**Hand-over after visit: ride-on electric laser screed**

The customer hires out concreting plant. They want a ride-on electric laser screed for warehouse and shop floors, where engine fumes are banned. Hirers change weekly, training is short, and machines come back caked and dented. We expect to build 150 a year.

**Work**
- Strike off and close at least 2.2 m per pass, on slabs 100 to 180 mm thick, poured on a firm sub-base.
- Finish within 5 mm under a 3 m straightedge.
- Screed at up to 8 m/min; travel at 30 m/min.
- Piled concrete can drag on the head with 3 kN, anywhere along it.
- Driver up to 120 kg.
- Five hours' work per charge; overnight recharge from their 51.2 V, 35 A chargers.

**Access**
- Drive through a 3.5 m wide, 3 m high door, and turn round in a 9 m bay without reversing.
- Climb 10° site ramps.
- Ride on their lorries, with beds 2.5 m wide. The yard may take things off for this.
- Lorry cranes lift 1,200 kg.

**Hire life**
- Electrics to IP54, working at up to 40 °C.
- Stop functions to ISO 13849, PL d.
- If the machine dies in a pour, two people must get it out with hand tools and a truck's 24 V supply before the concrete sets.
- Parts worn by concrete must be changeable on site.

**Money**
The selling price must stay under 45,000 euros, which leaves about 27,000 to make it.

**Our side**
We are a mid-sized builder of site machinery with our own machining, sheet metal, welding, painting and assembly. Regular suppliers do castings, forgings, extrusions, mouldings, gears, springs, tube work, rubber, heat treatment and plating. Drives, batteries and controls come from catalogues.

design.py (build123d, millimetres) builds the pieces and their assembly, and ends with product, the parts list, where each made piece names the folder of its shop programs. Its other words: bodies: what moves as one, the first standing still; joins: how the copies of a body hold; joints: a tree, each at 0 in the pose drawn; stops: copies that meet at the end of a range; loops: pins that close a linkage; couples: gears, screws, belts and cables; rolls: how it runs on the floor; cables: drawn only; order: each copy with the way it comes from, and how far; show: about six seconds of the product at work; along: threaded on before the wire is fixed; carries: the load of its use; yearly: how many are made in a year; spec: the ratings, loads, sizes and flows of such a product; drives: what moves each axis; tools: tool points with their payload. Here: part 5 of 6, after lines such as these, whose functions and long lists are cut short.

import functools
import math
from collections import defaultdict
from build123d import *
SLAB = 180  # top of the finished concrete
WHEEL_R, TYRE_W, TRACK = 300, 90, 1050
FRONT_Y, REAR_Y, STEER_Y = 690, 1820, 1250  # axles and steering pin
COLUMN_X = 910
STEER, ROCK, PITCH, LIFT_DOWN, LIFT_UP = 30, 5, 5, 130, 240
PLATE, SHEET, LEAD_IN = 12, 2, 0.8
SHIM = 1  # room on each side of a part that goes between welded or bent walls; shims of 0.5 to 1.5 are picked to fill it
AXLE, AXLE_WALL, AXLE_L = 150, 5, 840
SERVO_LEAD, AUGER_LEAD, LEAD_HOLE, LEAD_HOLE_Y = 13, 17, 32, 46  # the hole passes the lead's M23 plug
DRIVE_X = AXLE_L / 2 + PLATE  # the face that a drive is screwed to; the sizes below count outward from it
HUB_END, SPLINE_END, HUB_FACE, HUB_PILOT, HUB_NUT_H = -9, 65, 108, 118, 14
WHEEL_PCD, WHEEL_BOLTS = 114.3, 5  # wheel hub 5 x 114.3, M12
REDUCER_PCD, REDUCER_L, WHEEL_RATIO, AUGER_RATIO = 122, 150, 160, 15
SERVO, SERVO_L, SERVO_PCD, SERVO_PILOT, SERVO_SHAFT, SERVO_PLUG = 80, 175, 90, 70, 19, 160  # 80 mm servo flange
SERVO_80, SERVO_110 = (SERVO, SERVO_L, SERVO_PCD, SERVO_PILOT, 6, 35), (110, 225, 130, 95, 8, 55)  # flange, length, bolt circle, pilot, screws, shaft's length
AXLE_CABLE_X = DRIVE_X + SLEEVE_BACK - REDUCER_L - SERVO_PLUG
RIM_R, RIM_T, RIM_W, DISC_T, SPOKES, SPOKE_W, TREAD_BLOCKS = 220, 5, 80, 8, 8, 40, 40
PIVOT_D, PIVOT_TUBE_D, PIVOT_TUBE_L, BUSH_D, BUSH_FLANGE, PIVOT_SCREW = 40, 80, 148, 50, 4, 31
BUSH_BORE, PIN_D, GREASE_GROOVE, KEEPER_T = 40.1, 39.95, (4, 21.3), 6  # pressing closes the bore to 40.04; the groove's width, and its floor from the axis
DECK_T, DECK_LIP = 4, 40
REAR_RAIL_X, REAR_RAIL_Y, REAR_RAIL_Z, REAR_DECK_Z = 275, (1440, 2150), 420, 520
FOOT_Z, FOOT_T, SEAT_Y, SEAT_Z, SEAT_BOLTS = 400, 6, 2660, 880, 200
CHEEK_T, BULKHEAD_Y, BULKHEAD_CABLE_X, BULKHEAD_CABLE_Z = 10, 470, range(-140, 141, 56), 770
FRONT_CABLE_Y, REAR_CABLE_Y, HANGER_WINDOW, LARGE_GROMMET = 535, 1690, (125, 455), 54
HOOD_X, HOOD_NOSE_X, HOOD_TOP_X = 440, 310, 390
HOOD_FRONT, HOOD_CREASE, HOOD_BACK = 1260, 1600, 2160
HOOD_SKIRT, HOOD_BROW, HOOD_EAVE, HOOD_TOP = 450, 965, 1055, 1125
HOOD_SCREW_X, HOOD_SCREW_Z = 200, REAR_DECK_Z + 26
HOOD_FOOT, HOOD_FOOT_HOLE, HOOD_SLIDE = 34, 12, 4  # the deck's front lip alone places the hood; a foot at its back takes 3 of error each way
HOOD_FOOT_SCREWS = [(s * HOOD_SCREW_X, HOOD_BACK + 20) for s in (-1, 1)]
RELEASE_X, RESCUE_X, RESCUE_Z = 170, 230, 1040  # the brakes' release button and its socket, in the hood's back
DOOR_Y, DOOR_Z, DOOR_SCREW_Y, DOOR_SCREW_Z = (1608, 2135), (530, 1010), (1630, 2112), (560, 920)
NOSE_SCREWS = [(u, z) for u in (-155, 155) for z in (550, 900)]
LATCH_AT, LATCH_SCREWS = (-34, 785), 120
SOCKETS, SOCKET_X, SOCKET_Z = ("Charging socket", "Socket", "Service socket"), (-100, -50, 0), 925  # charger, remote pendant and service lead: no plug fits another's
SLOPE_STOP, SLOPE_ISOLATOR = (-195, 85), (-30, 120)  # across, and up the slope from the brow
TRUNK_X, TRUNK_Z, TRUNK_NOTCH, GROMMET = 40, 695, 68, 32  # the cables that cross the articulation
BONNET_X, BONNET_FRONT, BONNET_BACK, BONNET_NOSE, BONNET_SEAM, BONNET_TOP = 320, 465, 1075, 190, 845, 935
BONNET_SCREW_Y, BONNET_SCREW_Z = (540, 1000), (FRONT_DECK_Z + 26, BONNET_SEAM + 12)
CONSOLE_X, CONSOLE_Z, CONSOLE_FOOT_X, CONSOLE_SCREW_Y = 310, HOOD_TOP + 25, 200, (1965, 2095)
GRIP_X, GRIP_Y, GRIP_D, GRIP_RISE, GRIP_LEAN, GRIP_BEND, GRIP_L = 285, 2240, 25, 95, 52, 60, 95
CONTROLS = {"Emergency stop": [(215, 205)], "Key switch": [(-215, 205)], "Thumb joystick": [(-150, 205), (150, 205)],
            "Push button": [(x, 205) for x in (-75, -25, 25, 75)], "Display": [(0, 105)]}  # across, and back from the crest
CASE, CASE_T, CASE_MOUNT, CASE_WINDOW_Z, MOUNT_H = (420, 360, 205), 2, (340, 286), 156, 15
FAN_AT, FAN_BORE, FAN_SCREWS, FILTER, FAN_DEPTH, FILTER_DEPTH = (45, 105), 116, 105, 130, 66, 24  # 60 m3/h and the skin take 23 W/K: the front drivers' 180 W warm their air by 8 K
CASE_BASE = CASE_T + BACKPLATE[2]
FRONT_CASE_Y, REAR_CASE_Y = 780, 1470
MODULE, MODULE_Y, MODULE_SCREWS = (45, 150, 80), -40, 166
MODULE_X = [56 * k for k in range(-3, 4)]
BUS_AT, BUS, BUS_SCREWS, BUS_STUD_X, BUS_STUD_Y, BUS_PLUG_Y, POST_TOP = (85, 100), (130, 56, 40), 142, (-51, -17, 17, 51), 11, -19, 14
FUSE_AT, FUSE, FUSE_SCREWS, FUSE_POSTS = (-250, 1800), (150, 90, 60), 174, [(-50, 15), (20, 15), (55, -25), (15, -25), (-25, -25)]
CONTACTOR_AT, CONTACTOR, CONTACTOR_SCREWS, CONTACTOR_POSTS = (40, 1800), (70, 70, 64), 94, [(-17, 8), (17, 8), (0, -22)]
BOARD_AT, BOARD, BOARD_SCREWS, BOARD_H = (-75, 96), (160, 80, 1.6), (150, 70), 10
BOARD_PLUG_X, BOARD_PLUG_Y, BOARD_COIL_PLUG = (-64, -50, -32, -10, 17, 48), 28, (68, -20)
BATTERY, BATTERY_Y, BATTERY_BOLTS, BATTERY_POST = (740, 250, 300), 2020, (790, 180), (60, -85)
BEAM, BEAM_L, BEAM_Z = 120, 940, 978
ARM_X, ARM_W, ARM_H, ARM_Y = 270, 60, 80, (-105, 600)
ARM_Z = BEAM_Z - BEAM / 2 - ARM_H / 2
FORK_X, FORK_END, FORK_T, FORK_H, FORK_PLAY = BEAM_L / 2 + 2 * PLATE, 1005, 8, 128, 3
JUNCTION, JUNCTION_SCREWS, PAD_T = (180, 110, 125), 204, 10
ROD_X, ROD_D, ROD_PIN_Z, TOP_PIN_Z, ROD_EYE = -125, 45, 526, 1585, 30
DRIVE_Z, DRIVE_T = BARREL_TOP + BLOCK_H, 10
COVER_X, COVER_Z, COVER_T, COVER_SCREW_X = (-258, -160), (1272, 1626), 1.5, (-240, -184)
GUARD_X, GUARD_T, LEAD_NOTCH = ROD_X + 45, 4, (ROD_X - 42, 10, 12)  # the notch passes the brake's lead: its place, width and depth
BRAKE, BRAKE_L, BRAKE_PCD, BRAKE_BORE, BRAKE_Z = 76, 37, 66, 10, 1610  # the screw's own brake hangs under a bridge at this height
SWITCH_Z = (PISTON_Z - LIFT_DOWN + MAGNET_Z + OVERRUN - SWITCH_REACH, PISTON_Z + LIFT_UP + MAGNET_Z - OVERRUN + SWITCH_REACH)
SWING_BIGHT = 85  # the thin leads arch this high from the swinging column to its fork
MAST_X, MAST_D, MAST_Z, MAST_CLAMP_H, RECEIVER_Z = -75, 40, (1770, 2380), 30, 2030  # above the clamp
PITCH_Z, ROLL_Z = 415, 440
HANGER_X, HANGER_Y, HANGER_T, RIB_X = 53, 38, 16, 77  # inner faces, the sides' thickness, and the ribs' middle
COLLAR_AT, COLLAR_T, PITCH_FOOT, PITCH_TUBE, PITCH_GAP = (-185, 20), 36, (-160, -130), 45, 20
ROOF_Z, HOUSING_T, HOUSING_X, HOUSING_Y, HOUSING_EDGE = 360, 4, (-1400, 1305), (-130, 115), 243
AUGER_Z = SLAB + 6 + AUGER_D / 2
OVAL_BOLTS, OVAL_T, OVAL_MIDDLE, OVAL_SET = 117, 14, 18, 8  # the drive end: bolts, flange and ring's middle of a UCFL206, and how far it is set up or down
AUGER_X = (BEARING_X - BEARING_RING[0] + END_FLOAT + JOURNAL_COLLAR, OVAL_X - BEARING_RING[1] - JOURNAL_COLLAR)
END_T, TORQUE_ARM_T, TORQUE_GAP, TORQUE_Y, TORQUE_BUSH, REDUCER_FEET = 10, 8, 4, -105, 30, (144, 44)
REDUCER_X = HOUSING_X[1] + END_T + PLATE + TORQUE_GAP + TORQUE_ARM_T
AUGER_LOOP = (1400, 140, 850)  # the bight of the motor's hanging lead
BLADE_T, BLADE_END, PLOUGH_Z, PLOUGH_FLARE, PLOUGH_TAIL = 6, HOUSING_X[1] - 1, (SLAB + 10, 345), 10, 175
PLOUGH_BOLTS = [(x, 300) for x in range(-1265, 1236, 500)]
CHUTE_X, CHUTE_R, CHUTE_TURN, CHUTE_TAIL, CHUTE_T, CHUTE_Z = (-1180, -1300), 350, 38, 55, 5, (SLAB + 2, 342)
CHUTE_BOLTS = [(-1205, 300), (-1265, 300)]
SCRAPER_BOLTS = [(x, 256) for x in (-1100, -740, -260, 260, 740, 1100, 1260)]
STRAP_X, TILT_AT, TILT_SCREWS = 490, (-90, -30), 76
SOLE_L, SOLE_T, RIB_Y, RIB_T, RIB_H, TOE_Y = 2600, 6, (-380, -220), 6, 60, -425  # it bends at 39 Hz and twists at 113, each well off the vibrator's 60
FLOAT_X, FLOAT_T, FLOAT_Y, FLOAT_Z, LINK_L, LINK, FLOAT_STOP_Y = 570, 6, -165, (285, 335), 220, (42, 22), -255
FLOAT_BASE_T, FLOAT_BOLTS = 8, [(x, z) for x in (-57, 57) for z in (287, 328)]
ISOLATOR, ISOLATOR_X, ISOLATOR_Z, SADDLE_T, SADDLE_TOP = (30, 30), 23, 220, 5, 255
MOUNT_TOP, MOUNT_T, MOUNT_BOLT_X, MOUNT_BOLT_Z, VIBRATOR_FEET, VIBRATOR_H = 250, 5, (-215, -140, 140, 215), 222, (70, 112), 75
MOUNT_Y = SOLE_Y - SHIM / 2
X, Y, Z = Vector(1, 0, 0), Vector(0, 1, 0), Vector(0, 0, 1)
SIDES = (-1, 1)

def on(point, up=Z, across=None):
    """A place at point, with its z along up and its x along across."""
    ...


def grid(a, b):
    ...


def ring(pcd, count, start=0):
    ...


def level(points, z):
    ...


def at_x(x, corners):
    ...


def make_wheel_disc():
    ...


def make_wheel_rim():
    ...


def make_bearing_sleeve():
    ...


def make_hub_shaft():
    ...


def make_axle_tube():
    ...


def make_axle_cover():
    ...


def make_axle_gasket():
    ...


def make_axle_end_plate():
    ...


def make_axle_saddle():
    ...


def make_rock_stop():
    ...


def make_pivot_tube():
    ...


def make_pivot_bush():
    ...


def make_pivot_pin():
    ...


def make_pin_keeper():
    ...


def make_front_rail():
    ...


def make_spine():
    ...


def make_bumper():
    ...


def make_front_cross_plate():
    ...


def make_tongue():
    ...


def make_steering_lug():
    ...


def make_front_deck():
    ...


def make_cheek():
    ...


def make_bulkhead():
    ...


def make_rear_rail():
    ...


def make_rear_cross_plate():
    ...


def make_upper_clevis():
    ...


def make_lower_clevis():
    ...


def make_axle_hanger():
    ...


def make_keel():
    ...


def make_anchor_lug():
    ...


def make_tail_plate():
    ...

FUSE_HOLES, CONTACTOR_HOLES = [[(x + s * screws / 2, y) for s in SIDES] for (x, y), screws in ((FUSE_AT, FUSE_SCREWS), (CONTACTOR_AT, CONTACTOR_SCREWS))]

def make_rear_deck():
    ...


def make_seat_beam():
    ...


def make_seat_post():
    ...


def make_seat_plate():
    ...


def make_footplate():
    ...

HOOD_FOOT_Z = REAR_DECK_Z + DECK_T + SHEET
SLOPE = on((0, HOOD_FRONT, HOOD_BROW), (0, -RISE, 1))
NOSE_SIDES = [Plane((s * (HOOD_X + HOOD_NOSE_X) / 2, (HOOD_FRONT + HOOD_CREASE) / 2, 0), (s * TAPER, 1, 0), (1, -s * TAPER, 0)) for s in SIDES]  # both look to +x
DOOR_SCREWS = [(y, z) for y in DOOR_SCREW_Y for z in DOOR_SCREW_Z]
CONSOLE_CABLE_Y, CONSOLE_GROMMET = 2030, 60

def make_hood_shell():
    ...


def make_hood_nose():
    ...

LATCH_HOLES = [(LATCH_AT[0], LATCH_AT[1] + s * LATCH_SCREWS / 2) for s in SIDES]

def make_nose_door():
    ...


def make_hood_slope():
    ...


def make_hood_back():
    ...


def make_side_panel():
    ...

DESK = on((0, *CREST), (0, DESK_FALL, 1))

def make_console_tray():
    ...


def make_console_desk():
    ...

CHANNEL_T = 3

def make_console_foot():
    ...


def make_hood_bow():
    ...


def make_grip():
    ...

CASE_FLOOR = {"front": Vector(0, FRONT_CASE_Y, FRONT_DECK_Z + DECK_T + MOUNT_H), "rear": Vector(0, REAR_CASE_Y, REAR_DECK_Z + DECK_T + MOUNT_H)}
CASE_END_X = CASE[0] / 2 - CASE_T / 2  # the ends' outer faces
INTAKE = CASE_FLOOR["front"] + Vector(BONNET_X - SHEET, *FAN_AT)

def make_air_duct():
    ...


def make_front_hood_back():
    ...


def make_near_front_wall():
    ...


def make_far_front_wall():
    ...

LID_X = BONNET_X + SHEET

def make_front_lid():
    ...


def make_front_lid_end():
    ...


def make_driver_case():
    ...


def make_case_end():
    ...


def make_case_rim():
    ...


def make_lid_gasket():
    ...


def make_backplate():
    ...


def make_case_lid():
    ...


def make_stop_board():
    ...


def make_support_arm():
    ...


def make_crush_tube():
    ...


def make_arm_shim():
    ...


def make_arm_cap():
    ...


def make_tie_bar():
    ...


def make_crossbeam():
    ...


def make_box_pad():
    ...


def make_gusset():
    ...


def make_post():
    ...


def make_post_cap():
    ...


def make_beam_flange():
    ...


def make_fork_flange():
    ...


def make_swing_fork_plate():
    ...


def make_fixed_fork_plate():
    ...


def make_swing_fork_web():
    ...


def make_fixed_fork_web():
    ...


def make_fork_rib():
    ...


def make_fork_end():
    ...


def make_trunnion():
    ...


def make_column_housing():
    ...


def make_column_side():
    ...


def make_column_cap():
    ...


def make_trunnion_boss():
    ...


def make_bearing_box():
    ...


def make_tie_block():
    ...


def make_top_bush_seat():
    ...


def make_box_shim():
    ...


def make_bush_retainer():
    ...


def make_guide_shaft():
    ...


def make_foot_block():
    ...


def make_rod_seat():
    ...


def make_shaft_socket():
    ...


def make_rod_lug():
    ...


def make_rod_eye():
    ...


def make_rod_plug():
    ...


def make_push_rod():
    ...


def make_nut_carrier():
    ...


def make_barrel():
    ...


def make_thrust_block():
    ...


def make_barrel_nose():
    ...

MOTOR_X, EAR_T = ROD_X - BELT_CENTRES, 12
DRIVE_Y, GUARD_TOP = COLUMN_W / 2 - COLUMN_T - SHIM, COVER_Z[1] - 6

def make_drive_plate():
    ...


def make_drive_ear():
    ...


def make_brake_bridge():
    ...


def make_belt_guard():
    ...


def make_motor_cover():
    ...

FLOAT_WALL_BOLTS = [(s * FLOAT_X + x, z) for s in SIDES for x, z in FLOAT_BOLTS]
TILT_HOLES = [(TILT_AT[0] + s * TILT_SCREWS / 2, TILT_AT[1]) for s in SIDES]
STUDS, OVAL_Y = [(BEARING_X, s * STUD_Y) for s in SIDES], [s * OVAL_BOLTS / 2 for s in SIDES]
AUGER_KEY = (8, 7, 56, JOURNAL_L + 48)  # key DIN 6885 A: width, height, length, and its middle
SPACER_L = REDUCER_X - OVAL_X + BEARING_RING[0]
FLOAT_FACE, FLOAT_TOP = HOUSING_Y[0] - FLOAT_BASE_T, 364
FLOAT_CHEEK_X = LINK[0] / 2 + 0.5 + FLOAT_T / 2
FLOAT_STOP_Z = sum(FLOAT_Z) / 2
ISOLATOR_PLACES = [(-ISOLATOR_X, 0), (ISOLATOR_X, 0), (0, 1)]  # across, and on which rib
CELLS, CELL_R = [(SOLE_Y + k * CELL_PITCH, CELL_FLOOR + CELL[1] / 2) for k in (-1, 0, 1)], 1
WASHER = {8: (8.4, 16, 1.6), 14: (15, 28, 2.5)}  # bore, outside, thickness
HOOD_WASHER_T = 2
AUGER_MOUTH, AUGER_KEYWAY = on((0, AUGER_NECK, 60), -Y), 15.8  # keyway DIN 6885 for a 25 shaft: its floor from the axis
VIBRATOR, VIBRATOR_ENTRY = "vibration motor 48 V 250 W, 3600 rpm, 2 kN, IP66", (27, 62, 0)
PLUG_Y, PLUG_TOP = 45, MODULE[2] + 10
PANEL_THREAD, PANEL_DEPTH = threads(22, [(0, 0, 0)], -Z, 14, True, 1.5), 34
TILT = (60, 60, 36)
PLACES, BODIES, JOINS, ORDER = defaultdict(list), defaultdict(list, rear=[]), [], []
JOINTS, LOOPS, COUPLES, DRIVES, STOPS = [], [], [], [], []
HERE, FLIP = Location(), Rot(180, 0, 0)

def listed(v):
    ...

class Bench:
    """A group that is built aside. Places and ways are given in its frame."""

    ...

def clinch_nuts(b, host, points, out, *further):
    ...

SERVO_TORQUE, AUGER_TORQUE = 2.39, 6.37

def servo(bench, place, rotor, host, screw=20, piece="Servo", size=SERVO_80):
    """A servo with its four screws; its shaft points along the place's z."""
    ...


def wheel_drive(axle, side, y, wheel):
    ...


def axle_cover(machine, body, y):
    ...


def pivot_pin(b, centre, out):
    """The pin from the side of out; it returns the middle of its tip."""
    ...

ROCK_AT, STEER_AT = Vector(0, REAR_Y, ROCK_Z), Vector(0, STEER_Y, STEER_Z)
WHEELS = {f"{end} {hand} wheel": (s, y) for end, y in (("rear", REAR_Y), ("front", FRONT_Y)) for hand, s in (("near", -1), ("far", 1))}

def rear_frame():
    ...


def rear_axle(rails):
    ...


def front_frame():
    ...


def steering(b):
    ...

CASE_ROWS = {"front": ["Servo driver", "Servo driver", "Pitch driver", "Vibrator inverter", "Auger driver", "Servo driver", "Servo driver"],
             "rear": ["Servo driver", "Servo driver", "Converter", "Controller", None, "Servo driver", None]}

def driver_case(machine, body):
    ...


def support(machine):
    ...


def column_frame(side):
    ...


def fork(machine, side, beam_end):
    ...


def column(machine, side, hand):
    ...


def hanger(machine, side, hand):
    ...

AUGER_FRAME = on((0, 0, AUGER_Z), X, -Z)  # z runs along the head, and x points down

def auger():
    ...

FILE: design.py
def auger_drive(b):
    """With the auger in its housing, the drive end's bearing is bolted to the end plate, and the drive is slid on."""
    face = HOUSING_X[1] + END_T
    b.screws("ISO7089 M14", [(face, y, AUGER_Z) for y in OVAL_Y], X)
    b.screws("ISO4017 M14x50", [(face + WASHER[14][2], y, AUGER_Z) for y in OVAL_Y], X)
    b.screws("ISO7040 M14", [(HOUSING_X[1] - OVAL_T, y, AUGER_Z) for y in OVAL_Y], -X, further=[Z * -120])
    b.frame = AUGER_FRAME
    b.put("Journal spacer", Pos(0, 0, REDUCER_X - SPACER_L), Z * 140, body="auger")
    b.put("Auger key", Pos(0, 0, AUGER_X[1]) * Rot(0, 0, 90) * Pos(8.5, 0, AUGER_KEY[3]), Y * 20, body="auger")
    d, rotor = Bench("auger drive", "head", b.frame * Pos(0, 0, REDUCER_X) * Rot(0, 0, 90)), "auger rotor"
    arm = d.put("Torque arm")
    d.put("Torque bush", Pos(TORQUE_Y, 0, -TORQUE_ARM_T / 2), Z * -30, press=[arm])
    _, output, pinion = d.unit(Z * 30, ("Auger reducer", HERE, None), ("Auger reducer output", HERE, "auger"), ("Auger reducer input", AUGER_MOUTH, rotor))
    d.screws("ISO4762 M8x20", level(grid(*REDUCER_FEET), 10), Z)
    motor = servo(d, AUGER_MOUTH, rotor, "head", 25, "Auger servo", SERVO_110)
    b.mount(d, Z * 120)
    b.put("Large washer", Pos(0, 0, REDUCER_X + 98), Z * 20, body="auger")
    b.screws("ISO4017 M10x20", [(0, 0, REDUCER_X + 101)], Z, "auger")
    b.joint("auger", "hinge", "head", "auger", (0, 0, 0), Z)
    b.frame = HERE
    b.screws("ISO4762 M12x30", [(REDUCER_X + TORQUE_GAP, TORQUE_Y, AUGER_Z)], X)
    COUPLES.append({"follows": rotor, "drive": "auger", "ratio": AUGER_RATIO, "between": [pinion, output], "unit": True})
    DRIVES.append({"joint": "auger", "by": motor, "rated": round(AUGER_TORQUE * AUGER_RATIO * 0.9), "peak": 160, "speed": 1200, "brake": True})  # the driver's current limit sets the peak


def washered(b, size, points, out, grip):
    """M8 bolts and lock nuts, with a hard washer under each head and nut."""
    for piece, way, depth in ((size, out, 0), ("ISO7040 M8", -out, grip)):
        seats = [Vector(p) - out * depth for p in points]
        b.screws("ISO7089 M8", seats, way)
        b.screws(piece, [p + way * WASHER[8][2] for p in seats], way)


def vibrating_beam():
    b = Bench("beam", "beam")
    beam = b.put("Vibrating beam", Pos(0, 0, SLAB))
    for s in SIDES:
        for y, z in CELLS:
            b.put("Beam plug", on((s * SOLE_L / 2, y, SLAB + z), s * X), X * (s * 20), press=[beam])
    v, place = Bench("vibrator on its mount", "beam"), on((0, MOUNT_Y, MOUNT_TOP + VIBRATOR_H), X, Y)
    v.put("Vibrator mount")
    motor = v.unit(Z * 40, ("Vibrator", place, None), ("Vibrator rotor", place, "vibrator"))
    washered(v, "ISO4017 M8x35", [(x, MOUNT_Y + y, MOUNT_TOP + 12) for x, y in grid(*VIBRATOR_FEET)], Z, 12 + MOUNT_T)
    b.mount(v, Z * 70)
    b.put("Mount shim", Pos(0, RIB_Y[1] - RIB_T / 2, MOUNT_BOLT_Z), Z * 50)
    for s, y in zip(SIDES, RIB_Y):
        washered(b, "ISO4017 M8x30", [(x, y + s * RIB_T / 2, MOUNT_BOLT_Z) for x in MOUNT_BOLT_X], s * Y, RIB_T + MOUNT_T + SHIM * (s > 0))
    b.joint("vibrator", "hinge", "beam", "vibrator", place.position, X)
    DRIVES.append({"joint": "vibrator", "by": motor, "rated": 0.66, "peak": 2, "speed": 21600})
    for s in SIDES:
        seats = [Vector(s * FLOAT_X + x, RIB_Y[k] - RIB_T / 2, ISOLATOR_Z) for x, k in ISOLATOR_PLACES]
        b.fit("Isolator", seats, -Y, 30)
        b.screws("ISO7040 M8", [p + Y * RIB_T for p in seats], Y)
        saddle = Bench(f"saddle {s + 2}", "beam", Pos(s * FLOAT_X, 0, 0))
        base = saddle.put("Float saddle")
        for k in SIDES:
            saddle.put("Float post", Pos(k * FLOAT_CHEEK_X, 0, 0), Z * 20, weld=[base])
        b.mount(saddle, Y * -25, Z * 70)
        b.screws("ISO7040 M8", [p - Y * (ISOLATOR[1] + SADDLE_T) for p in seats], -Y)
    return b


def head():
    b, (y0, y1) = Bench("head", "head"), HOUSING_Y
    housing = b.put("Auger housing")
    end = b.put("End plate", Pos(HOUSING_X[1], 0, 0), X * 30, weld=[housing])
    b.put("Torque pad", on((HOUSING_X[1] + END_T, TORQUE_Y, AUGER_Z), X), X * 30, weld=[end])
    for side in SIDES:
        for s in SIDES:
            b.put("Pitch lug", Pos(side * COLUMN_X + s * (PITCH_GAP / 2 + 5), PITCH_FOOT[0], PITCH_Z + PITCH_FOOT[1]), Y * -30, weld=[housing])
        b.put("Roof strap", Pos(side * STRAP_X, (y0 + y1) / 2, ROOF_Z), Z * 30, weld=[housing])
    ribs = {(side, s): b.put("Head rib", Pos(side * COLUMN_X + s * RIB_X, 0, 0), Z * 130, weld=[housing]) for side in SIDES for s in SIDES}
    for (side, s), rib in ribs.items():
        b.put("Flanged bush", on((side * COLUMN_X + s * (RIB_X - PLATE / 2), 0, PITCH_Z), -s * X), X * (-s * 25), press=[rib])

    def bolted(size, points, face, out, grip):
        b.screws(size, [(x, face, z) for x, z in points], out)
        b.screws("ISO7040 M10", [Vector(x, face, z) - out * grip for x, z in points], -out)

    b.put("Scraper", Pos(0, y0 + HOUSING_T, 0), Z * -120)
    bolted("ISO4017 M10x25", SCRAPER_BOLTS, y0, -Y, HOUSING_T + BLADE_T)
    b.put("Plough", HERE, Y * 40)
    bolted("ISO4017 M10x25", PLOUGH_BOLTS, y1 + BLADE_T, Y, HOUSING_T + BLADE_T)
    chute = Bench("discharge plate", "head")
    chute.put("Discharge lip", Pos(0, 0, CHUTE_Z[1]), Z * 20, weld=[chute.put("Discharge plate")])
    b.mount(chute, Y * -40)
    bolted("ISO4017 M10x25", CHUTE_BOLTS, y0 - CHUTE_T, -Y, HOUSING_T + CHUTE_T)
    for side in SIDES:
        bracket = Bench(f"float bracket {side + 2}", "head", Pos(side * FLOAT_X, 0, 0))
        base = bracket.put("Float base", Pos(0, y0, 0))
        cheeks = [bracket.put("Float cheek", Pos(s * FLOAT_CHEEK_X, 0, 0), Y * -30, weld=[base]) for s in SIDES]
        bracket.put("Float roof", Pos(0, 0, FLOAT_TOP), Z * 20, weld=[base, *cheeks])
        b.mount(bracket, Y * -40)
    bolted("ISO4017 M10x25", FLOAT_WALL_BOLTS, FLOAT_FACE, -Y, HOUSING_T + FLOAT_BASE_T)
    clinch_nuts(b, housing, level(TILT_HOLES, ROOF_Z - HOUSING_T), -Z)
    b.put("Tilt sensor", Pos(*TILT_AT, ROOF_Z), Z * 40)
    b.screws("ISO4762 M6x16", level(TILT_HOLES, ROOF_Z + 6), Z)
    b.mount(auger(), Z * -420)
    b.screws("ISO7040 M14", level(STUDS, ROOF_Z), Z, travel=70)
    auger_drive(b)
    reach, links = FLOAT_CHEEK_X + FLOAT_T / 2, {}
    for side, hand in zip(SIDES, ("near", "far")):
        for z, tier in zip(FLOAT_Z, ("lower", "upper")):
            link = Bench(f"{hand} {tier} link", f"{hand} {tier} link")
            links[side, z] = link.name, link.put("Float link", Pos(side * FLOAT_X, FLOAT_Y, z))
            for y in (FLOAT_Y, FLOAT_Y - LINK_L):
                link.bush(12, 14, 40, (side * FLOAT_X + 20, y, z), X, links[side, z][1])
            b.mount(link, Y * -230)
            b.pin(12, 55, (side * (FLOAT_X - reach), FLOAT_Y, z), -side * X)
        stop = b.pin(12, 55, (side * (FLOAT_X - reach), FLOAT_STOP_Y, FLOAT_STOP_Z), -side * X)
    b.mount(vibrating_beam(), Z * -130, Y * -150)
    swing = math.degrees(math.asin((FLOAT_Z[1] - FLOAT_Z[0] - LINK[1] - 12) / 2 / (FLOAT_Y - FLOAT_STOP_Y)))
    for (side, z), (body, link) in links.items():
        root, tip = (side * FLOAT_X, FLOAT_Y, z), (side * FLOAT_X, FLOAT_Y - LINK_L, z)
        b.pin(12, 55, Vector(tip) - X * (side * reach), -side * X, body="beam")
        if (side, z) == (1, FLOAT_Z[1]):
            b.joint("float", "hinge", "head", body, root, -X, range=[-round(swing), round(swing)], holds_by="load")
            b.joint("beam level", "hinge", body, "beam", tip, X)
        else:
            b.joint(body, "hinge", "head", body, root, -X)
            b.loop(body, "beam", tip, X)
    STOPS.extend({"joint": "float", "at": -s * round(swing), "between": [links[1, z][1], stop]} for s, z in zip(SIDES, FLOAT_Z))
    return b


def console():
    b = Bench("console", "rear")
    tray = b.put("Console tray")
    for s in SIDES:
        f = Bench(f"console foot {s + 2}", "rear")
        foot = f.put("Console foot", on((s * CONSOLE_FOOT_X, sum(CONSOLE_SCREW_Y) / 2, HOOD_TOP), Z, Y))
        clinch_nuts(f, foot, [(s * CONSOLE_FOOT_X, y, HOOD_TOP + CHANNEL_T) for y in CONSOLE_SCREW_Y], Z)
        b.mount(f, Z * -30)
        JOINS.append([foot, tray, "weld"])
    desk = b.put("Console desk", HERE, Z * 100, weld=[tray])
    lean = math.radians(GRIP_LEAN)
    way = Vector(math.sin(lean), 0, math.cos(lean))
    tip = Vector(GRIP_BEND * (1 - math.cos(lean)), 0, GRIP_RISE + GRIP_BEND * math.sin(lean)) + way * GRIP_L
    places = [Pos(s * GRIP_X, GRIP_Y, CONSOLE_Z + SHEET) * Rot(0, 0, 90 + 90 * s) for s in SIDES]
    grips = [b.put("Grip", place, Z * 70, weld=[desk, tray]) for place in places]
    for grip, place in zip(grips, places):
        b.put("Grip plug", end := place * on(tip, way), Plane(end).z_dir * 20, press=[grip])
    for piece, points in CONTROLS.items():
        for p in points:
            b.panel(piece, DESK * Pos(*p))
    return b


def rear_hood():
    b = Bench("rear hood", "rear")
    shell = b.put("Hood shell")
    nose = b.put("Hood nose", HERE, Y * -100, weld=[shell])
    b.put("Hood back", HERE, Y * 30, weld=[shell])
    b.put("Hood slope", HERE, Plane(SLOPE).z_dir * 100, weld=[shell, nose])
    for y in CONSOLE_SCREW_Y:
        b.put("Hood bow", Pos(0, y, HOOD_TOP - SHEET) * FLIP, Z * -60, weld=[shell])
    b.grommets(CONSOLE_GROMMET, SHEET, [(0, CONSOLE_CABLE_Y, HOOD_TOP)], Z)
    for s, side in zip(SIDES, NOSE_SIDES):
        clinch_nuts(b, shell, at_x(s * (HOOD_X - SHEET), DOOR_SCREWS), -s * X)
        clinch_nuts(b, nose, [side.from_local_coords(p) for p in level(NOSE_SCREWS, -s * SHEET)], -s * side.z_dir)
    for piece, x in zip(SOCKETS, SOCKET_X):
        b.panel(piece, on((x, HOOD_FRONT, SOCKET_Z), -Y))
    b.panel("Emergency stop", SLOPE * Pos(*SLOPE_STOP))
    b.panel("Battery isolator", SLOPE * Pos(*SLOPE_ISOLATOR))
    for piece, x in (("Push button", RELEASE_X), ("Rescue socket", RESCUE_X)):
        b.panel(piece, on((x, HOOD_BACK, RESCUE_Z), Y))
    b.mount(console(), Z * 40)
    b.screws("ISO4762 M6x16", [(s * CONSOLE_FOOT_X, y, HOOD_TOP - SHEET - CHANNEL_T) for s in SIDES for y in CONSOLE_SCREW_Y], -Z)
    return b


def covers(b):
    b.mount(rear_hood(), Y * -HOOD_SLIDE, Z * 520)
    b.screws("ISO7380 M6x12", [(s * HOOD_SCREW_X, HOOD_FRONT, HOOD_SCREW_Z) for s in SIDES], -Y)
    b.fit("Hood washer", level(HOOD_FOOT_SCREWS, HOOD_FOOT_Z), Z, 20)
    b.screws("ISO7380 M6x16", level(HOOD_FOOT_SCREWS, HOOD_FOOT_Z + HOOD_WASHER_T), Z)
    back = Bench("front hood back", "front")
    back.put("Front hood back")
    back.grommets(GROMMET, SHEET, [(s * TRUNK_X, BONNET_BACK, TRUNK_Z) for s in SIDES], Y)
    b.mount(back, Y * 30, Z * 520)
    b.screws("ISO7380 M6x12", [(s * HOOD_SCREW_X, BONNET_BACK, BONNET_SCREW_Z[0]) for s in SIDES], Y, "front")
    for s, hand, side in zip(SIDES, ("Near", "Far"), NOSE_SIDES):
        door, out = Bench(f"{hand.lower()} nose door", "rear", side.location), s * side.z_dir
        door.put("Nose door", Pos(0, 0, s * SHEET / 2))
        door.put("Hood pull", on((*LATCH_AT, s * SHEET), s * Z, Y), Z * (s * 30))
        door.screws("ISO4762 M5x8", level(LATCH_HOLES, 0), -s * Z)
        b.mount(door, out * 30)
        b.fit("Door screw", [door.point(p) for p in level(NOSE_SCREWS, s * SHEET)], out, 22)
        b.put("Side panel", Pos(s * (HOOD_X + SHEET / 2), 0, 0), X * (s * 40))
        b.fit("Knob screw", [(s * (HOOD_X + SHEET), DOOR_SCREW_Y[0], z) for z in DOOR_SCREW_Z], s * X, 25)
        b.screws("ISO7380 M6x12", [(s * (HOOD_X + SHEET), DOOR_SCREW_Y[1], z) for z in DOOR_SCREW_Z], s * X)
        wall = Bench(f"{hand.lower()} front wall", "front")
        sheet = wall.put(f"{hand} front wall")
        if s > 0:
            wall.put("Air duct", on(INTAKE, -X), X * -30, weld=[sheet])
        clinch_nuts(wall, sheet, [(s * (BONNET_X - SHEET), y, BONNET_SCREW_Z[1]) for y in BONNET_SCREW_Y], -s * X)
        b.mount(wall, X * (s * 100))
        b.screws("ISO7380 M6x12", [(s * BONNET_X, y, BONNET_SCREW_Z[0]) for y in BONNET_SCREW_Y], s * X, "front")
    lid = Bench("front lid", "front")
    lid.put("Front lid end", HERE, Y * 130, weld=[lid.put("Front lid")])
    b.mount(lid, Z * 120)
    for s in SIDES:
        b.screws("ISO7380 M6x12", [(s * LID_X, y, BONNET_SCREW_Z[1]) for y in BONNET_SCREW_Y], s * X, "front")
    b.put("Seat", Pos(0, SEAT_Y, SEAT_Z + 6), Z * 60)
    b.screws("ISO4017 M8x20", [(x, SEAT_Y + y, SEAT_Z) for x, y in grid(SEAT_BOLTS, SEAT_BOLTS)], -Z)


def road_wheel(machine, body, side, y):
    b = Bench(body, body, on((side * DRIVE_X, y, WHEEL_R), side * X, side * Y))
    middle = Pos(0, 0, TRACK / 2 - DRIVE_X)
    rim = b.put("Wheel rim", middle)
    b.put("Wheel disc", Pos(0, 0, HUB_FACE), Z * 40, weld=[rim])
    band, tyre = b.unit(Z * 100, ("Tyre band", middle, None), ("Tyre", middle, None))
    JOINS.append([band, rim, "press"])
    machine.mount(b, X * (side * 100))
    machine.screws("ISO4017 M12x20", [b.point(p) for p in level(ring(WHEEL_PCD, WHEEL_BOLTS), HUB_FACE + DISC_T)], side * X, body)
    return tyre


def build():
    machine = Bench("machine", "rear")
    frame, rails = rear_frame()
    machine.mount(frame)
    axles = {REAR_Y: rear_axle(rails), FRONT_Y: front_frame()}
    machine.mount(axles[REAR_Y], Z * -260)
    tip = pivot_pin(machine, ROCK_AT, -Y)
    machine.screws("ISO4762 M8x10", [tip + X * (s * PIVOT_SCREW) for s in SIDES], Y, further=[X * 100, Z * -250])  # they stop the spare holes, which lie inside the seal
    machine.mount(axles[FRONT_Y], Y * -200)
    tip = pivot_pin(machine, STEER_AT, -Z)
    machine.put("Pin keeper", Pos(tip), Y * -60)
    machine.screws("ISO4017 M10x25", [tip + Z * KEEPER_T], Z)
    steering(machine)
    for wheel, (side, y) in WHEELS.items():
        machine.body = axles[y].body
        wheel_drive(machine, side, y, wheel)
    machine.body = "rear"
    for y, axle in axles.items():
        axle_cover(machine, axle.body, y)
    deck = REAR_DECK_Z + DECK_T
    for piece, at in (("Fuse box", FUSE_AT), ("Contactor", CONTACTOR_AT)):
        machine.put(piece, Pos(*at, deck), Z * 100)
    machine.screws("ISO4762 M6x16", level(FUSE_HOLES + CONTACTOR_HOLES, deck + 4), Z)
    machine.put("Battery", Pos(0, BATTERY_Y, deck), Z * 400)
    machine.screws("ISO4017 M10x25", [(x, BATTERY_Y + y, deck + 5) for x, y in grid(*BATTERY_BOLTS)], Z)
    machine.screws("ISO7040 M10", [(x, BATTERY_Y + y, REAR_DECK_Z) for x, y in grid(*BATTERY_BOLTS)], -Z)
    for body in CASE_FLOOR:
        driver_case(machine, body)
    beam_ends = support(machine)
    rams = []
    for side, hand in zip(SIDES, ("near", "far")):
        fork(machine, side, beam_ends[side])
        column(machine, side, hand)
        rams.append(hanger(machine, side, hand))
    machine.mount(head(), Z * -110, Y * -600)
    for side, hand in zip(SIDES, ("near", "far")):
        for s in SIDES:
            machine.pin(20, 16, (side * COLUMN_X + s * (HANGER_X + HANGER_T + 16), 0, PITCH_Z), s * X, nut=False, body=f"{hand} hanger")
        machine.pin(12, PITCH_GAP + 20, (side * (COLUMN_X + PITCH_GAP / 2 + 10), PITCH_FOOT[0], PITCH_Z + PITCH_FOOT[1]), side * X, body="head")
    machine.joint("pitch", "hinge", "far hanger", "head", (COLUMN_X, 0, PITCH_Z), X, range=[-PITCH, PITCH])
    machine.loop("near hanger", "head", (-COLUMN_X, 0, PITCH_Z), X)
    # Both cylinders drive it, each with 2500 N on an arm of 178, though only the far one is named; the brake is their self-locking screws
    DRIVES.append({"joint": "pitch", "by": rams[1], "rated": 890, "peak": 890, "speed": 2, "brake": True})
    covers(machine)
    tyres = [[wheel, road_wheel(machine, wheel, side, y)] for wheel, (side, y) in WHEELS.items()]
    ORDER.extend(machine.steps)
    return tyres


TYRES = build()

# ---- Electrics
# Rails
#   51.2 V, 200 A   battery > 200 A fuse > isolator > contactor > rear bus block > two trunk cores > front bus block; 35 mm2
#   51.2 V, 15 A    the contactor's live stud > 15 A fuse > converter; back by the rear bus block
#   58 V, 35 A      charging socket (50 A) > 40 A fuse > the battery's side of the isolator; back by the rear bus block; 6 mm2
#   24 V, 20 A      converter > bus blocks > controller, console, drivers' logic, fans and sensors; with CAN in the control trunk
#   24 V, 4.3 A RUN converter > stop board (7.5 A fuse) > an input of the controller, and both bus blocks, by a trunk of its own;
#                   from these to every driver's enable input and brake output
#   24 V, 0.3 A     stop board > contactor's coil, switched in both poles, by a plug and a lead that carry nothing else but its mirror contact
#   24 V, 1.7 A     RELEASE, floating: a truck or jump pack > rescue socket (5 A fuse) > release button > the four wheel drivers' release inputs
# Stop chain, in two channels, one on plus and one on minus: a contact each of key, console stop, hood stop, seat switch and the charging socket's
#   interlock; the pendant's two hold-to-run contacts stand in for the seat's. The first channel holds the force-guided relays K1 and K4, the
#   second K2 and K5. K1 and K2 in series feed RUN, and K2 earths it when it drops; K4 switches the plus of the contactor's coil, and K5 its minus.
#   The key, a stop, an empty seat or a plugged charger thus disables every driver, closes all nine spring brakes and clears the controller's
#   commands, and by other contacts opens the 200 A rail. 24 V that strays onto RUN can't keep the contactor in, and blows its own fuse at the
#   next stop. Only the start button brings them back, through K3, and only if all four relays and the contactor have dropped out. A short
#   between the channels blows the board's fuse.
# A lift's driver closes its two brakes whenever the lift stands, and at once if the motor loses its load.
# A dead machine: the head is wound up by the screws' hexagons, with its brakes left shut; the wheels roll while the release button is held.
# Loads (a 750 W servo's lead carries 4 x 2.5 mm2 for 20 A, the auger's 4 x 10 mm2 for 50 A; each also a brake pair and the encoder's pairs)
#   rear wheel servos, brakes, encoders      rear case, servo drivers 2 and 6     leads through deck, axle hanger and axle tube
#   steering cylinder and its encoder        rear case, servo driver 1            a 750 W servo's lead, through the deck
#   front wheel servos, brakes, encoders     front case, servo drivers 2 and 6    leads through deck and axle tube
#   lift servos, brakes, encoders            front case, servo drivers 1 and 7    leads along the crossbeam
#   screw brakes, 0.6 A                      the same brake outputs               a branch from the servo's plug, under the motor cover
#   wheel brakes' release, 0.4 A each        servo drivers 2 and 6 of both cases  a lead and a trunk of its own
#   filter fans, 0.3 A                       each case's bus block, 24 V          leads inside the cases
#   auger servo, brake, encoder              front case, auger driver             junction box, loop from the far fork
#   vibrator, 6 A                            front case, inverter                 junction box, hanging lead with a loop
#   pitch cylinders, 5 A, potentiometers     front case, pitch driver             junction box, hanging leads
#   receivers, tilt sensor, limit switches   controller, by CAN and inputs        junction box, control trunk
#   joysticks, three buttons, display        controller                           console harness
#   key, console stop, start button          stop board, J5                       console harness
#   hood stop; seat switch                   stop board, J2; J4                   leads inside the hood and along the seat beam
#   pendant and charging interlock           stop board, J6                       leads inside the hood
#   contactor's coil and mirror contact      stop board, J7                       lead through the rear case's back
#   pendant and service sockets' CAN         controller                           leads inside the hood
# Fixed runs are tied to the frame every 200 mm; the ties are left out

CABLES = []


def cable(d, *route, finish="black rubber"):
    """A cable by its corners, which are rounded to 3.3 d. A name in the route is the body of what follows; (point, direction) is a clip from which it hangs free."""
    corners, through = [], []
    for item in route:
        if isinstance(item, str):
            body = item
        else:
            corners.append((body, *map(Vector, item if isinstance(item, tuple) and len(item) == 2 else [item])))
    for k, (body, p, *clip) in enumerate(corners):
        ways = [(b[1] - a[1]).normalized() for a, b in zip(corners[max(k - 1, 0):], corners[max(k, 1):k + 2])]
        if clip or len(ways) == 1:
            through.append([body, listed(p), listed((clip or ways)[0].normalized())])
            continue
        run = 3.3 * d * math.tan(math.radians(ways[0].get_angle(ways[1])) / 2)
        through += [[body, listed(p + way * (s * run)), listed(way)] for s, way in zip(SIDES, ways)]
    CABLES.append({"d": d, "finish": finish, "through": [b for a, b in zip([None, *through], through) if not a or math.dist(a[1], b[1]) > 1]})


def spot(piece, k, *point):
    """A point of a copy, in the product."""
    return (PLACES[piece][k] * Pos(*point)).position


def plug(case, k, s):
    return CASE_FLOOR[case] + Vector(MODULE_X[k], MODULE_Y + s * PLUG_Y, CASE_BASE + PLUG_TOP)


def stud(case, k):
    """On a bus block: plus in, plus trunk, minus trunk, minus in."""
    return CASE_FLOOR[case] + Vector(BUS_AT[0] + BUS_STUD_X[k], BUS_AT[1] + BUS_STUD_Y, CASE_BASE + BUS[2] + POST_TOP)


def outlet(case, k):
    """One of a bus block's eleven."""
    return CASE_FLOOR[case] + Vector(BUS_AT[0] + 11 * (k - 5), BUS_AT[1] + BUS_PLUG_Y, CASE_BASE + BUS[2] + POST_TOP)


def raised(p, z):
    return Vector(p.X, p.Y, z)


def behind(piece, k, far=0):
    return spot(piece, k, 0, 0, -PANEL_DEPTH - far)


REAR_LANE, FRONT_LANE = [CASE_FLOOR[case].Z + CASE_WINDOW_Z for case in ("rear", "front")]
REAR_WALLS, FRONT_WALLS = [[y + s * CASE[1] / 2 for s in SIDES] for y in (REAR_CASE_Y, FRONT_CASE_Y)]
BOARD_TOP = CASE_FLOOR["rear"] + Vector(*BOARD_AT, CASE_BASE + BOARD_H + BOARD[2])
BOARD_PLUGS = [BOARD_TOP + Vector(x, BOARD_PLUG_Y, 0) for x in BOARD_PLUG_X]  # supply, hood stop, outputs, seat, console, sockets
FUSE_IN, FUSE_OUT, FUSE_CHARGE, FUSE_FEED, FUSE_CONVERTER = [spot("Fuse box", 0, *at, FUSE[2] + POST_TOP) for at in FUSE_POSTS]
CONTACTOR_IN, CONTACTOR_OUT, CONTACTOR_COIL = [spot("Contactor", 0, *at, CONTACTOR[2] + POST_TOP) for at in CONTACTOR_POSTS]
RED = "#b3261e rubber"


def over(a, b, z):
    """Up from one terminal to a height, across, and down to another."""
    return a, raised(a, z), raised(b, z), b


def out_of_case(start, x, behind_wall=45):
    """Up from a terminal in the rear case, and out through its back window."""
    return start, raised(start, REAR_LANE), (x, REAR_WALLS[1] + behind_wall, REAR_LANE)


def supply_cables():
    plus, minus = [spot("Battery", 0, s * BATTERY_POST[0], BATTERY_POST[1], BATTERY[2] + 20) for s in SIDES]
    switch, high = [behind("Battery isolator", 0, far) for far in (0, 60)], 890
    cable(11, "rear", *over(plus, FUSE_IN, high), finish=RED)
    for s, end in zip(SIDES, (FUSE_OUT, CONTACTOR_IN)):
        cable(11, "rear", *[p + X * (s * 5) for p in switch], raised(end, high), end, finish=RED)
    cable(11, "rear", *over(CONTACTOR_OUT, stud("rear", 0), REAR_LANE), finish=RED)
    end = stud("rear", 3)
    cable(11, "rear", *out_of_case(end, end.X, 80), (end.X, REAR_WALLS[1] + 80, high), raised(minus, high), minus)
    cable(6, "rear", *over(CONTACTOR_IN, FUSE_FEED, CONTACTOR_IN.Z + 40), finish=RED)
    cable(6, "rear", *over(FUSE_CONVERTER, plug("rear", 2, 1), REAR_LANE), finish=RED)
    for case, row in CASE_ROWS.items():
        for k, piece in enumerate(row):
            if piece:
                cable(12 if piece == "Auger driver" else 9, case, *over(outlet(case, k), plug(case, k, 1), plug(case, k, 1).Z + 42))
        start, fan = outlet(case, 10 if case == "front" else 6), CASE_FLOOR[case] + Vector(CASE_END_X, *FAN_AT)
        cable(4, case, start, raised(start, fan.Z), fan - X * 30, fan)
        cable(5, case, *over(plug(case, 1, 1), plug(case, 5, 1), plug(case, 1, 1).Z + 24))  # RELEASE
    trunks = [(11, TRUNK_X + 6 * s, TRUNK_Z, stud("rear", k), stud("front", k), finish) for s, k, finish in zip(SIDES, (1, 2), (RED, "black rubber"))]
    trunks += [(d, 6 * s - TRUNK_X, TRUNK_Z, outlet("rear", k), outlet("front", k), "black rubber") for s, d, k in zip(SIDES, (9, 7), (7, 8))]  # 24 V with CAN, and RUN
    trunks += [(5, -TRUNK_X, TRUNK_Z + 7, plug("rear", 1, 1), plug("front", 1, 1), "black rubber")]  # RELEASE
    for d, x, z, start, end, finish in trunks:
        cable(d, "rear", start, raised(start, REAR_LANE), (x, REAR_WALLS[0] + 50, REAR_LANE), ((x, HOOD_FRONT, z), -Y), ((x, STEER_Y - 85, z - 45), -Y),
              "front", ((x, BONNET_BACK, z), -Y), ((x, FRONT_WALLS[1] + 5, FRONT_LANE), -Y), raised(end, FRONT_LANE), end, finish=finish)


def control_cables():
    supply, hood_stop, run, seat, chain, sockets = BOARD_PLUGS
    for a, b in ((plug("rear", 2, -1), supply), (run, outlet("rear", 9)), (run, plug("rear", 3, -1))):
        cable(4, "rear", *over(a, b, REAR_LANE - 20))
    cable(5, "rear", *over(BOARD_TOP + Vector(BOARD_COIL_PLUG), CONTACTOR_COIL, REAR_LANE))
    out, hub = REAR_WALLS[1] + 45, Vector(0, CONSOLE_CABLE_Y + 60, CONSOLE_Z + 16)
    for d, start, x in ((8, plug("rear", 3, 1), -18), (7, chain, -36)):
        cable(d, "rear", *out_of_case(start, x), (x, out, 1040), (x / 3, CONSOLE_CABLE_Y, 1040), (x / 3, CONSOLE_CABLE_Y, hub.Z), hub)
    for piece, points in CONTROLS.items():
        for k in range(len(points)):
            end = behind(piece, -1 - k)
            cable(3, "rear", hub, raised(end, CONSOLE_Z + 5), end)
    leads = [("Emergency stop", 5, hood_stop, -105), ("Charging socket", 7, outlet("rear", 10), 110), ("Charging socket", 4, sockets, -70), ("Socket", 4, sockets, -60),
             ("Socket", 5, plug("rear", 3, 1), -6), ("Service socket", 5, plug("rear", 3, 1), 4)]
    for piece, d, start, x in leads:
        cable(d, "rear", *out_of_case(start, x), (x, out, 840), behind(piece, 0, 70), behind(piece, 0))
    cable(7, "rear", FUSE_CHARGE, raised(FUSE_CHARGE, 840), behind("Charging socket", 0, 70), behind("Charging socket", 0), finish=RED)
    release = behind("Push button", 0)
    cable(5, "rear", behind("Rescue socket", 0), behind("Rescue socket", 0, 30), behind("Push button", 0, 30), release)
    cable(5, "rear", *out_of_case(plug("rear", 5, 1), RELEASE_X), (RELEASE_X, out, RESCUE_Z), release)
    x, z, beside = HANGER_WINDOW[0] + 16, HANGER_WINDOW[1], Vector(39, SEAT_Y, FOOT_Z - 20)
    cable(6, "rear", (beside.X, SEAT_Y - 135, SEAT_Z + 6), (beside.X, SEAT_Y - 135, SEAT_Z - 20), raised(beside, SEAT_Z - 20), beside, (beside.X, REAR_Y + 220, beside.Z), (x, REAR_Y + 150, z), (x, REAR_CABLE_Y, z),
          (x, REAR_CABLE_Y, REAR_LANE), (x, REAR_WALLS[1] - 30, REAR_LANE), raised(seat, REAR_LANE), seat)


def wheel_cables():
    def in_axle(x, y):
        """Down through the seal, and round the servo's cap to its plug."""
        return ((x, y + LEAD_HOLE_Y, WHEEL_R + AXLE / 2), -Z), ((x, y + LEAD_HOLE_Y, WHEEL_R + AXLE / 2 - 10), -Z), ((x, y + 57, WHEEL_R + 11), -Z), ((x, y + 12, WHEEL_R - 34), -Y)

    for s, k in zip(SIDES, (1, 5)):
        x, (window, z) = s * AXLE_CABLE_X, HANGER_WINDOW
        cable(SERVO_LEAD, "rear", *out_of_case(plug("rear", k, -1), s * window, REAR_CABLE_Y - REAR_WALLS[1]), (s * window, REAR_CABLE_Y, z), ((s * window, REAR_CABLE_Y + 50, z), Y),
              "rear axle", ((x, REAR_Y - 20, z), Y), *in_axle(x, REAR_Y))
        start, z = plug("front", k, -1), 420
        cable(SERVO_LEAD, "front", start, raised(start, FRONT_LANE), (x, FRONT_CABLE_Y, FRONT_LANE), (x, FRONT_CABLE_Y, z), (x, FRONT_Y + LEAD_HOLE_Y, z), *in_axle(x, FRONT_Y))
    x = -HANGER_WINDOW[0] - 16
    cable(SERVO_LEAD, "rear", *out_of_case(plug("rear", 0, -1), x, REAR_CABLE_Y - REAR_WALLS[1]), ((x, REAR_CABLE_Y, REAR_DECK_Z), -Z), ((x - 40, REAR_CABLE_Y - 60, 455), (-0.5, -1, 0)),
          "steering cylinder", (spot("Steering cylinder", 0, -65, 0, 150) + Z * 30, (-0.3, 0, -1)))


BOX_FLOOR, BOX_BACK, BEAM_LANE = BEAM_Z - BEAM / 2 - PAD_T - JUNCTION[2], JUNCTION[1] / 2, BEAM_Z + BEAM / 2 + 20  # stand-off ties hold the leads clear of the flanges' edges


def through_bulkhead(start, x, end):
    return start, raised(start, FRONT_LANE), (x, FRONT_CABLE_Y - 10, FRONT_LANE), (x, FRONT_CABLE_Y - 10, BULKHEAD_CABLE_Z), (x, end, BULKHEAD_CABLE_Z)


def column_cables():
    for k, (s, hand) in enumerate(zip(SIDES, ("near", "far"))):
        host, frame = "near column" if s < 0 else "front", column_frame(s)
        local = lambda *p: (frame * Pos(*p)).position
        sag = [local(MOTOR_X, 33, BEAM_LANE)] if s < 0 else []  # slack for the near column's whole swing
        cable(SERVO_LEAD, "front", *through_bulkhead(plug("front", 6 * k, -1), BULKHEAD_CABLE_X[-k], 130), (BULKHEAD_CABLE_X[-k], 130, BEAM_LANE), (s * 200, 48, BEAM_LANE), ((s * (COLUMN_X + MOTOR_X - 120), 48, BEAM_LANE), s * X),
              host, *sag, (local(MOTOR_X, 33, COVER_Z[0]), Z), local(MOTOR_X, 33, DRIVE_Z - SERVO_PLUG - 12))
        x, y, z, low = LEAD_NOTCH[0], DRIVE_Y - LEAD_NOTCH[2] / 2, BRAKE_Z - 21, DRIVE_Z - SERVO_PLUG
        cable(4, host, local(ROD_X - BRAKE / 2, 0, z), local(x - 20, 0, z), local(x - 20, y, z), local(x, y, z - 50), local(x, y, low), local(MOTOR_X + 12, 36, low))

        def to_box(lane):
            x, y, z = s * (30 + 14 * lane), 58 + 6 * lane, BOX_FLOOR + 80
            arch = [((-FORK_X - 125, y, BEAM_LANE + SWING_BIGHT), X)] if s < 0 else []
            return "front", *arch, ((s * (FORK_X + 60), y, BEAM_LANE), -s * X), (x + s * 40, y, BEAM_LANE), (x, 85, BEAM_LANE), (x, 85, z), (x, BOX_BACK, z)

        for lane, z in enumerate(SWITCH_Z):
            x, low = ROD_X - 44 + 16 * lane, BEAM_LANE + 18 - 6 * lane
            cable(4, host, local(ROD_X - 9, 44, z), local(x, 44, z), local(x, 44, low), (local(MOTOR_X - 20, 44, low), -s * X), *to_box(lane))
        cable(5, f"{hand} carriage", (spot("Laser receiver", k, -MAST_X, 0, -18), -Z), ((s * (COLUMN_X - 30), 80, MAST_Z[0] + 60), -Z),
              host, ((s * (COLUMN_X - 90), 85, 1420), -s * X), ((s * (COLUMN_X - 140), 85, 1540), -s * X), ((s * (COLUMN_X - 180), 75, 1480), -Z), (s * (COLUMN_X - 180), 75, BEAM_LANE + 50), ((s * (COLUMN_X - 230), 75, BEAM_LANE + 40), -s * X), *to_box(2))


def head_cables():
    """Each hanging lead is long enough for either lift at either end of its stroke."""
    for x, d, start in zip(BULKHEAD_CABLE_X[1:], (8, 8, 8, AUGER_LEAD), (plug("front", 2, -1), plug("front", 3, -1), outlet("front", 9), plug("front", 4, -1))):
        cable(d, "front", *through_bulkhead(start, x, 230), (0.8 * x, 130, BOX_FLOOR + 25), (0.8 * x, BOX_BACK, BOX_FLOOR + 25))
    cable(8, "front", ((0, -30, BOX_FLOOR), -Z), "beam", ((30, -165, 440), (0, -0.3, -1)), ((-70, -180, 270), -X), ((-135, -190, 330), Z), ((-60, -210, 390), X),
          (spot("Vibrator", 0, *VIBRATOR_ENTRY), -Y))
    cable(5, "front", ((-50, 0, BOX_FLOOR), -Z), "head", ((-130, 70, 560), (-0.3, 0.2, -1)), ((-250, 70, 410), (-0.6, 0, -1)), ((-170, 70, ROOF_Z + 12), X), (spot("Tilt sensor", 0, 0, TILT[1] / 2, 20), -Y))
    side, under = JUNCTION[0] / 2, ARM_Z - ARM_H / 2 - 12
    cable(AUGER_LEAD, "front", (side, 0, under), (ARM_X + 130, 0, under), (FORK_X + 60, 85, under + 45), ((COLUMN_X, 88, under + 45), X),
          "head", (AUGER_LOOP, (1, -0.3, -0.6)), (spot("Auger servo", 0, 0, SERVO_110[0] / 2 - 10, 3 - SERVO_110[1]), -Z))
    leads = {"near": [(-side, 0, under), (-ARM_X - 130, 0, under), (-FORK_X - 60, 80, under + 45), ((-COLUMN_X, 85, under + 55), -X), ((-COLUMN_X - 25, 85, 810), (0.5, 0, -1)),
                      "near hanger", ((55 - COLUMN_X, 80, 720), (0.4, 0, -1)), ((64 - COLUMN_X, 0, 570), -Y)],
             "far": [((side - 20, -20, BOX_FLOOR), (0.4, 0, -1)), "far hanger", ((COLUMN_X - 230, -70, 500), X)]}
    for k, (hand, lead) in enumerate(leads.items()):
        local = lambda x, y, z: spot("Pitch cylinder", k, x * SIDES[k], y, z)
        cable(6, "front", *lead, f"{hand} pitch cylinder", (local(-50, 0, 90), -Y), (local(-30, -150, 210), Z), (local(0, -95, 280), Y), (local(0, -40, 220), -Z))


for lay in (supply_cables, control_cables, wheel_cables, column_cables, head_cables):
    lay()

if __name__ == "__main__":
    assembly = Compound(children=[
        *[place * make_wheel_disc() for place in PLACES["Wheel disc"]],  # Wheel disc
        *[place * make_wheel_rim() for place in PLACES["Wheel rim"]],  # Wheel rim
        *[place * make_bearing_sleeve() for place in PLACES["Bearing sleeve"]],  # Bearing sleeve
        *[place * make_hub_shaft() for place in PLACES["Hub shaft"]],  # Hub shaft
        *[place * make_axle_tube() for place in PLACES["Axle tube"]],  # Axle tube
        *[place * make_axle_cover() for place in PLACES["Axle cover"]],  # Axle cover
        *[place * make_axle_gasket() for place in PLACES["Axle gasket"]],  # Axle gasket
        *[place * make_axle_end_plate() for place in PLACES["Axle end plate"]],  # Axle end plate
        *[place * make_axle_saddle() for place in PLACES["Axle saddle"]],  # Axle saddle
        *[place * make_rock_stop() for place in PLACES["Rock stop"]],  # Rock stop
        *[place * make_pivot_tube() for place in PLACES["Pivot tube"]],  # Pivot tube
        *[place * make_pivot_bush() for place in PLACES["Pivot bush"]],  # Pivot bush
        *[place * make_pivot_pin() for place in PLACES["Pivot pin"]],  # Pivot pin
        PLACES["Pin keeper"][0] * make_pin_keeper(),  # Pin keeper-1
        *[place * make_front_rail() for place in PLACES["Front rail"]],  # Front rail
        PLACES["Spine"][0] * make_spine(),  # Spine-1
        PLACES["Bumper"][0] * make_bumper(),  # Bumper-1
        PLACES["Front cross plate"][0] * make_front_cross_plate(),  # Front cross plate-1
        *[place * make_tongue() for place in PLACES["Tongue"]],  # Tongue
        *[place * make_steering_lug() for place in PLACES["Steering lug"]],  # Steering lug
        PLACES["Front deck"][0] * make_front_deck(),  # Front deck-1
        *[place * make_cheek() for place in PLACES["Cheek"]],  # Cheek
        PLACES["Bulkhead"][0] * make_bulkhead(),  # Bulkhead-1
        *[place * make_rear_rail() for place in PLACES["Rear rail"]],  # Rear rail
        PLACES["Rear cross plate"][0] * make_rear_cross_plate(),  # Rear cross plate-1
        PLACES["Upper clevis"][0] * make_upper_clevis(),  # Upper clevis-1
        PLACES["Lower clevis"][0] * make_lower_clevis(),  # Lower clevis-1
        *[place * make_axle_hanger() for place in PLACES["Axle hanger"]],  # Axle hanger
        *[place * make_keel() for place in PLACES["Keel"]],  # Keel
        *[place * make_anchor_lug() for place in PLACES["Anchor lug"]],  # Anchor lug
        PLACES["Tail plate"][0] * make_tail_plate(),  # Tail plate-1
        PLACES["Rear deck"][0] * make_rear_deck(),  # Rear deck-1
        PLACES["Seat beam"][0] * make_seat_beam(),  # Seat beam-1
        PLACES["Seat post"][0] * make_seat_post(),  # Seat post-1
        PLACES["Seat plate"][0] * make_seat_plate(),  # Seat plate-1
        PLACES["Footplate"][0] * make_footplate(),  # Footplate-1
        PLACES["Hood shell"][0] * make_hood_shell(),  # Hood shell-1
        PLACES["Hood nose"][0] * make_hood_nose(),  # Hood nose-1
        *[place * make_nose_door() for place in PLACES["Nose door"]],  # Nose door
        PLACES["Hood slope"][0] * make_hood_slope(),  # Hood slope-1
        PLACES["Hood back"][0] * make_hood_back(),  # Hood back-1
        *[place * make_side_panel() for place in PLACES["Side panel"]],  # Side panel
        PLACES["Console tray"][0] * make_console_tray(),  # Console tray-1
        PLACES["Console desk"][0] * make_console_desk(),  # Console desk-1
        *[place * make_console_foot() for place in PLACES["Console foot"]],  # Console foot
        *[place * make_hood_bow() for place in PLACES["Hood bow"]],  # Hood bow
        *[place * make_grip() for place in PLACES["Grip"]],  # Grip
        PLACES["Front hood back"][0] * make_front_hood_back(),  # Front hood back-1
        PLACES["Near front wall"][0] * make_near_front_wall(),  # Near front wall-1
        PLACES["Far front wall"][0] * make_far_front_wall(),  # Far front wall-1
        PLACES["Air duct"][0] * make_air_duct(),  # Air duct-1
        PLACES["Front lid"][0] * make_front_lid(),  # Front lid-1
        PLACES["Front lid end"][0] * make_front_lid_end(),  # Front lid end-1
        *[place * make_driver_case() for place in PLACES["Driver case"]],  # Driver case
        *[place * make_case_end() for place in PLACES["Case end"]],  # Case end
        *[place * make_case_rim() for place in PLACES["Case rim"]],  # Case rim
        *[place * make_lid_gasket() for place in PLACES["Lid gasket"]],  # Lid gasket
        *[place * make_backplate() for place in PLACES["Backplate"]],  # Backplate
        *[place * make_case_lid() for place in PLACES["Case lid"]],  # Case lid
        PLACES["Stop board"][0] * make_stop_board(),  # Stop board-1
        *[place * make_support_arm() for place in PLACES["Support arm"]],  # Support arm
        *[place * make_crush_tube() for place in PLACES["Crush tube"]],  # Crush tube
        *[place * make_arm_shim() for place in PLACES["Arm shim"]],  # Arm shim
        *[place * make_arm_cap() for place in PLACES["Arm cap"]],  # Arm cap
        PLACES["Tie bar"][0] * make_tie_bar(),  # Tie bar-1
        PLACES["Crossbeam"][0] * make_crossbeam(),  # Crossbeam-1
        *[place * make_box_pad() for place in PLACES["Box pad"]],  # Box pad
        *[place * make_gusset() for place in PLACES["Gusset"]],  # Gusset
        *[place * make_post() for place in PLACES["Post"]],  # Post
        *[place * make_post_cap() for place in PLACES["Post cap"]],  # Post cap
        *[place * make_beam_flange() for place in PLACES["Beam flange"]],  # Beam flange
        *[place * make_fork_flange() for place in PLACES["Fork flange"]],  # Fork flange
        *[place * make_swing_fork_plate() for place in PLACES["Swing fork plate"]],  # Swing fork plate
        *[place * make_fixed_fork_plate() for place in PLACES["Fixed fork plate"]],  # Fixed fork plate
        *[place * make_swing_fork_web() for place in PLACES["Swing fork web"]],  # Swing fork web
        *[place * make_fixed_fork_web() for place in PLACES["Fixed fork web"]],  # Fixed fork web
        *[place * make_fork_rib() for place in PLACES["Fork rib"]],  # Fork rib
        PLACES["Fork end"][0] * make_fork_end(),  # Fork end-1
        *[place * make_trunnion() for place in PLACES["Trunnion"]],  # Trunnion
        *[place * make_column_housing() for place in PLACES["Column housing"]],  # Column housing
        *[place * make_column_side() for place in PLACES["Column side"]],  # Column side
        *[place * make_column_cap() for place in PLACES["Column cap"]],  # Column cap
        *[place * make_trunnion_boss() for place in PLACES["Trunnion boss"]],  # Trunnion boss
        *[place * make_bearing_box() for place in PLACES["Bearing box"]],  # Bearing box
        *[place * make_tie_block() for place in PLACES["Tie block"]],  # Tie block
        *[place * make_top_bush_seat() for place in PLACES["Top bush seat"]],  # Top bush seat
        *[place * make_box_shim() for place in PLACES["Box shim"]],  # Box shim
        *[place * make_bush_retainer() for place in PLACES["Bush retainer"]],  # Bush retainer
        *[place * make_guide_shaft() for place in PLACES["Guide shaft"]],  # Guide shaft
        *[place * make_foot_block() for place in PLACES["Foot block"]],  # Foot block
        *[place * make_rod_seat() for place in PLACES["Rod seat"]],  # Rod seat
        *[place * make_shaft_socket() for place in PLACES["Shaft socket"]],  # Shaft socket
        *[place * make_rod_lug() for place in PLACES["Rod lug"]],  # Rod lug
        *[place * make_rod_eye() for place in PLACES["Rod eye"]],  # Rod eye
        *[place * make_rod_plug() for place in PLACES["Rod plug"]],  # Rod plug
        *[place * make_push_rod() for place in PLACES["Push rod"]],  # Push rod
        *[place * make_nut_carrier() for place in PLACES["Nut carrier"]],  # Nut carrier
        *[place * make_barrel() for place in PLACES["Barrel"]],  # Barrel
        *[place * make_thrust_block() for place in PLACES["Thrust block"]],  # Thrust block
        *[place * make_barrel_nose() for place in PLACES["Barrel nose"]],  # Barrel nose
        *[place * make_drive_plate() for place in PLACES["Drive plate"]],  # Drive plate
        *[place * make_drive_ear() for place in PLACES["Drive ear"]],  # Drive ear
        *[place * make_brake_bridge() for place in PLACES["Brake bridge"]],  # Brake bridge
        *[place * make_belt_guard() for place in PLACES["Belt guard"]],  # Belt guard
        *[place * make_motor_cover() for place in PLACES["Motor cover"]],  # Motor cover
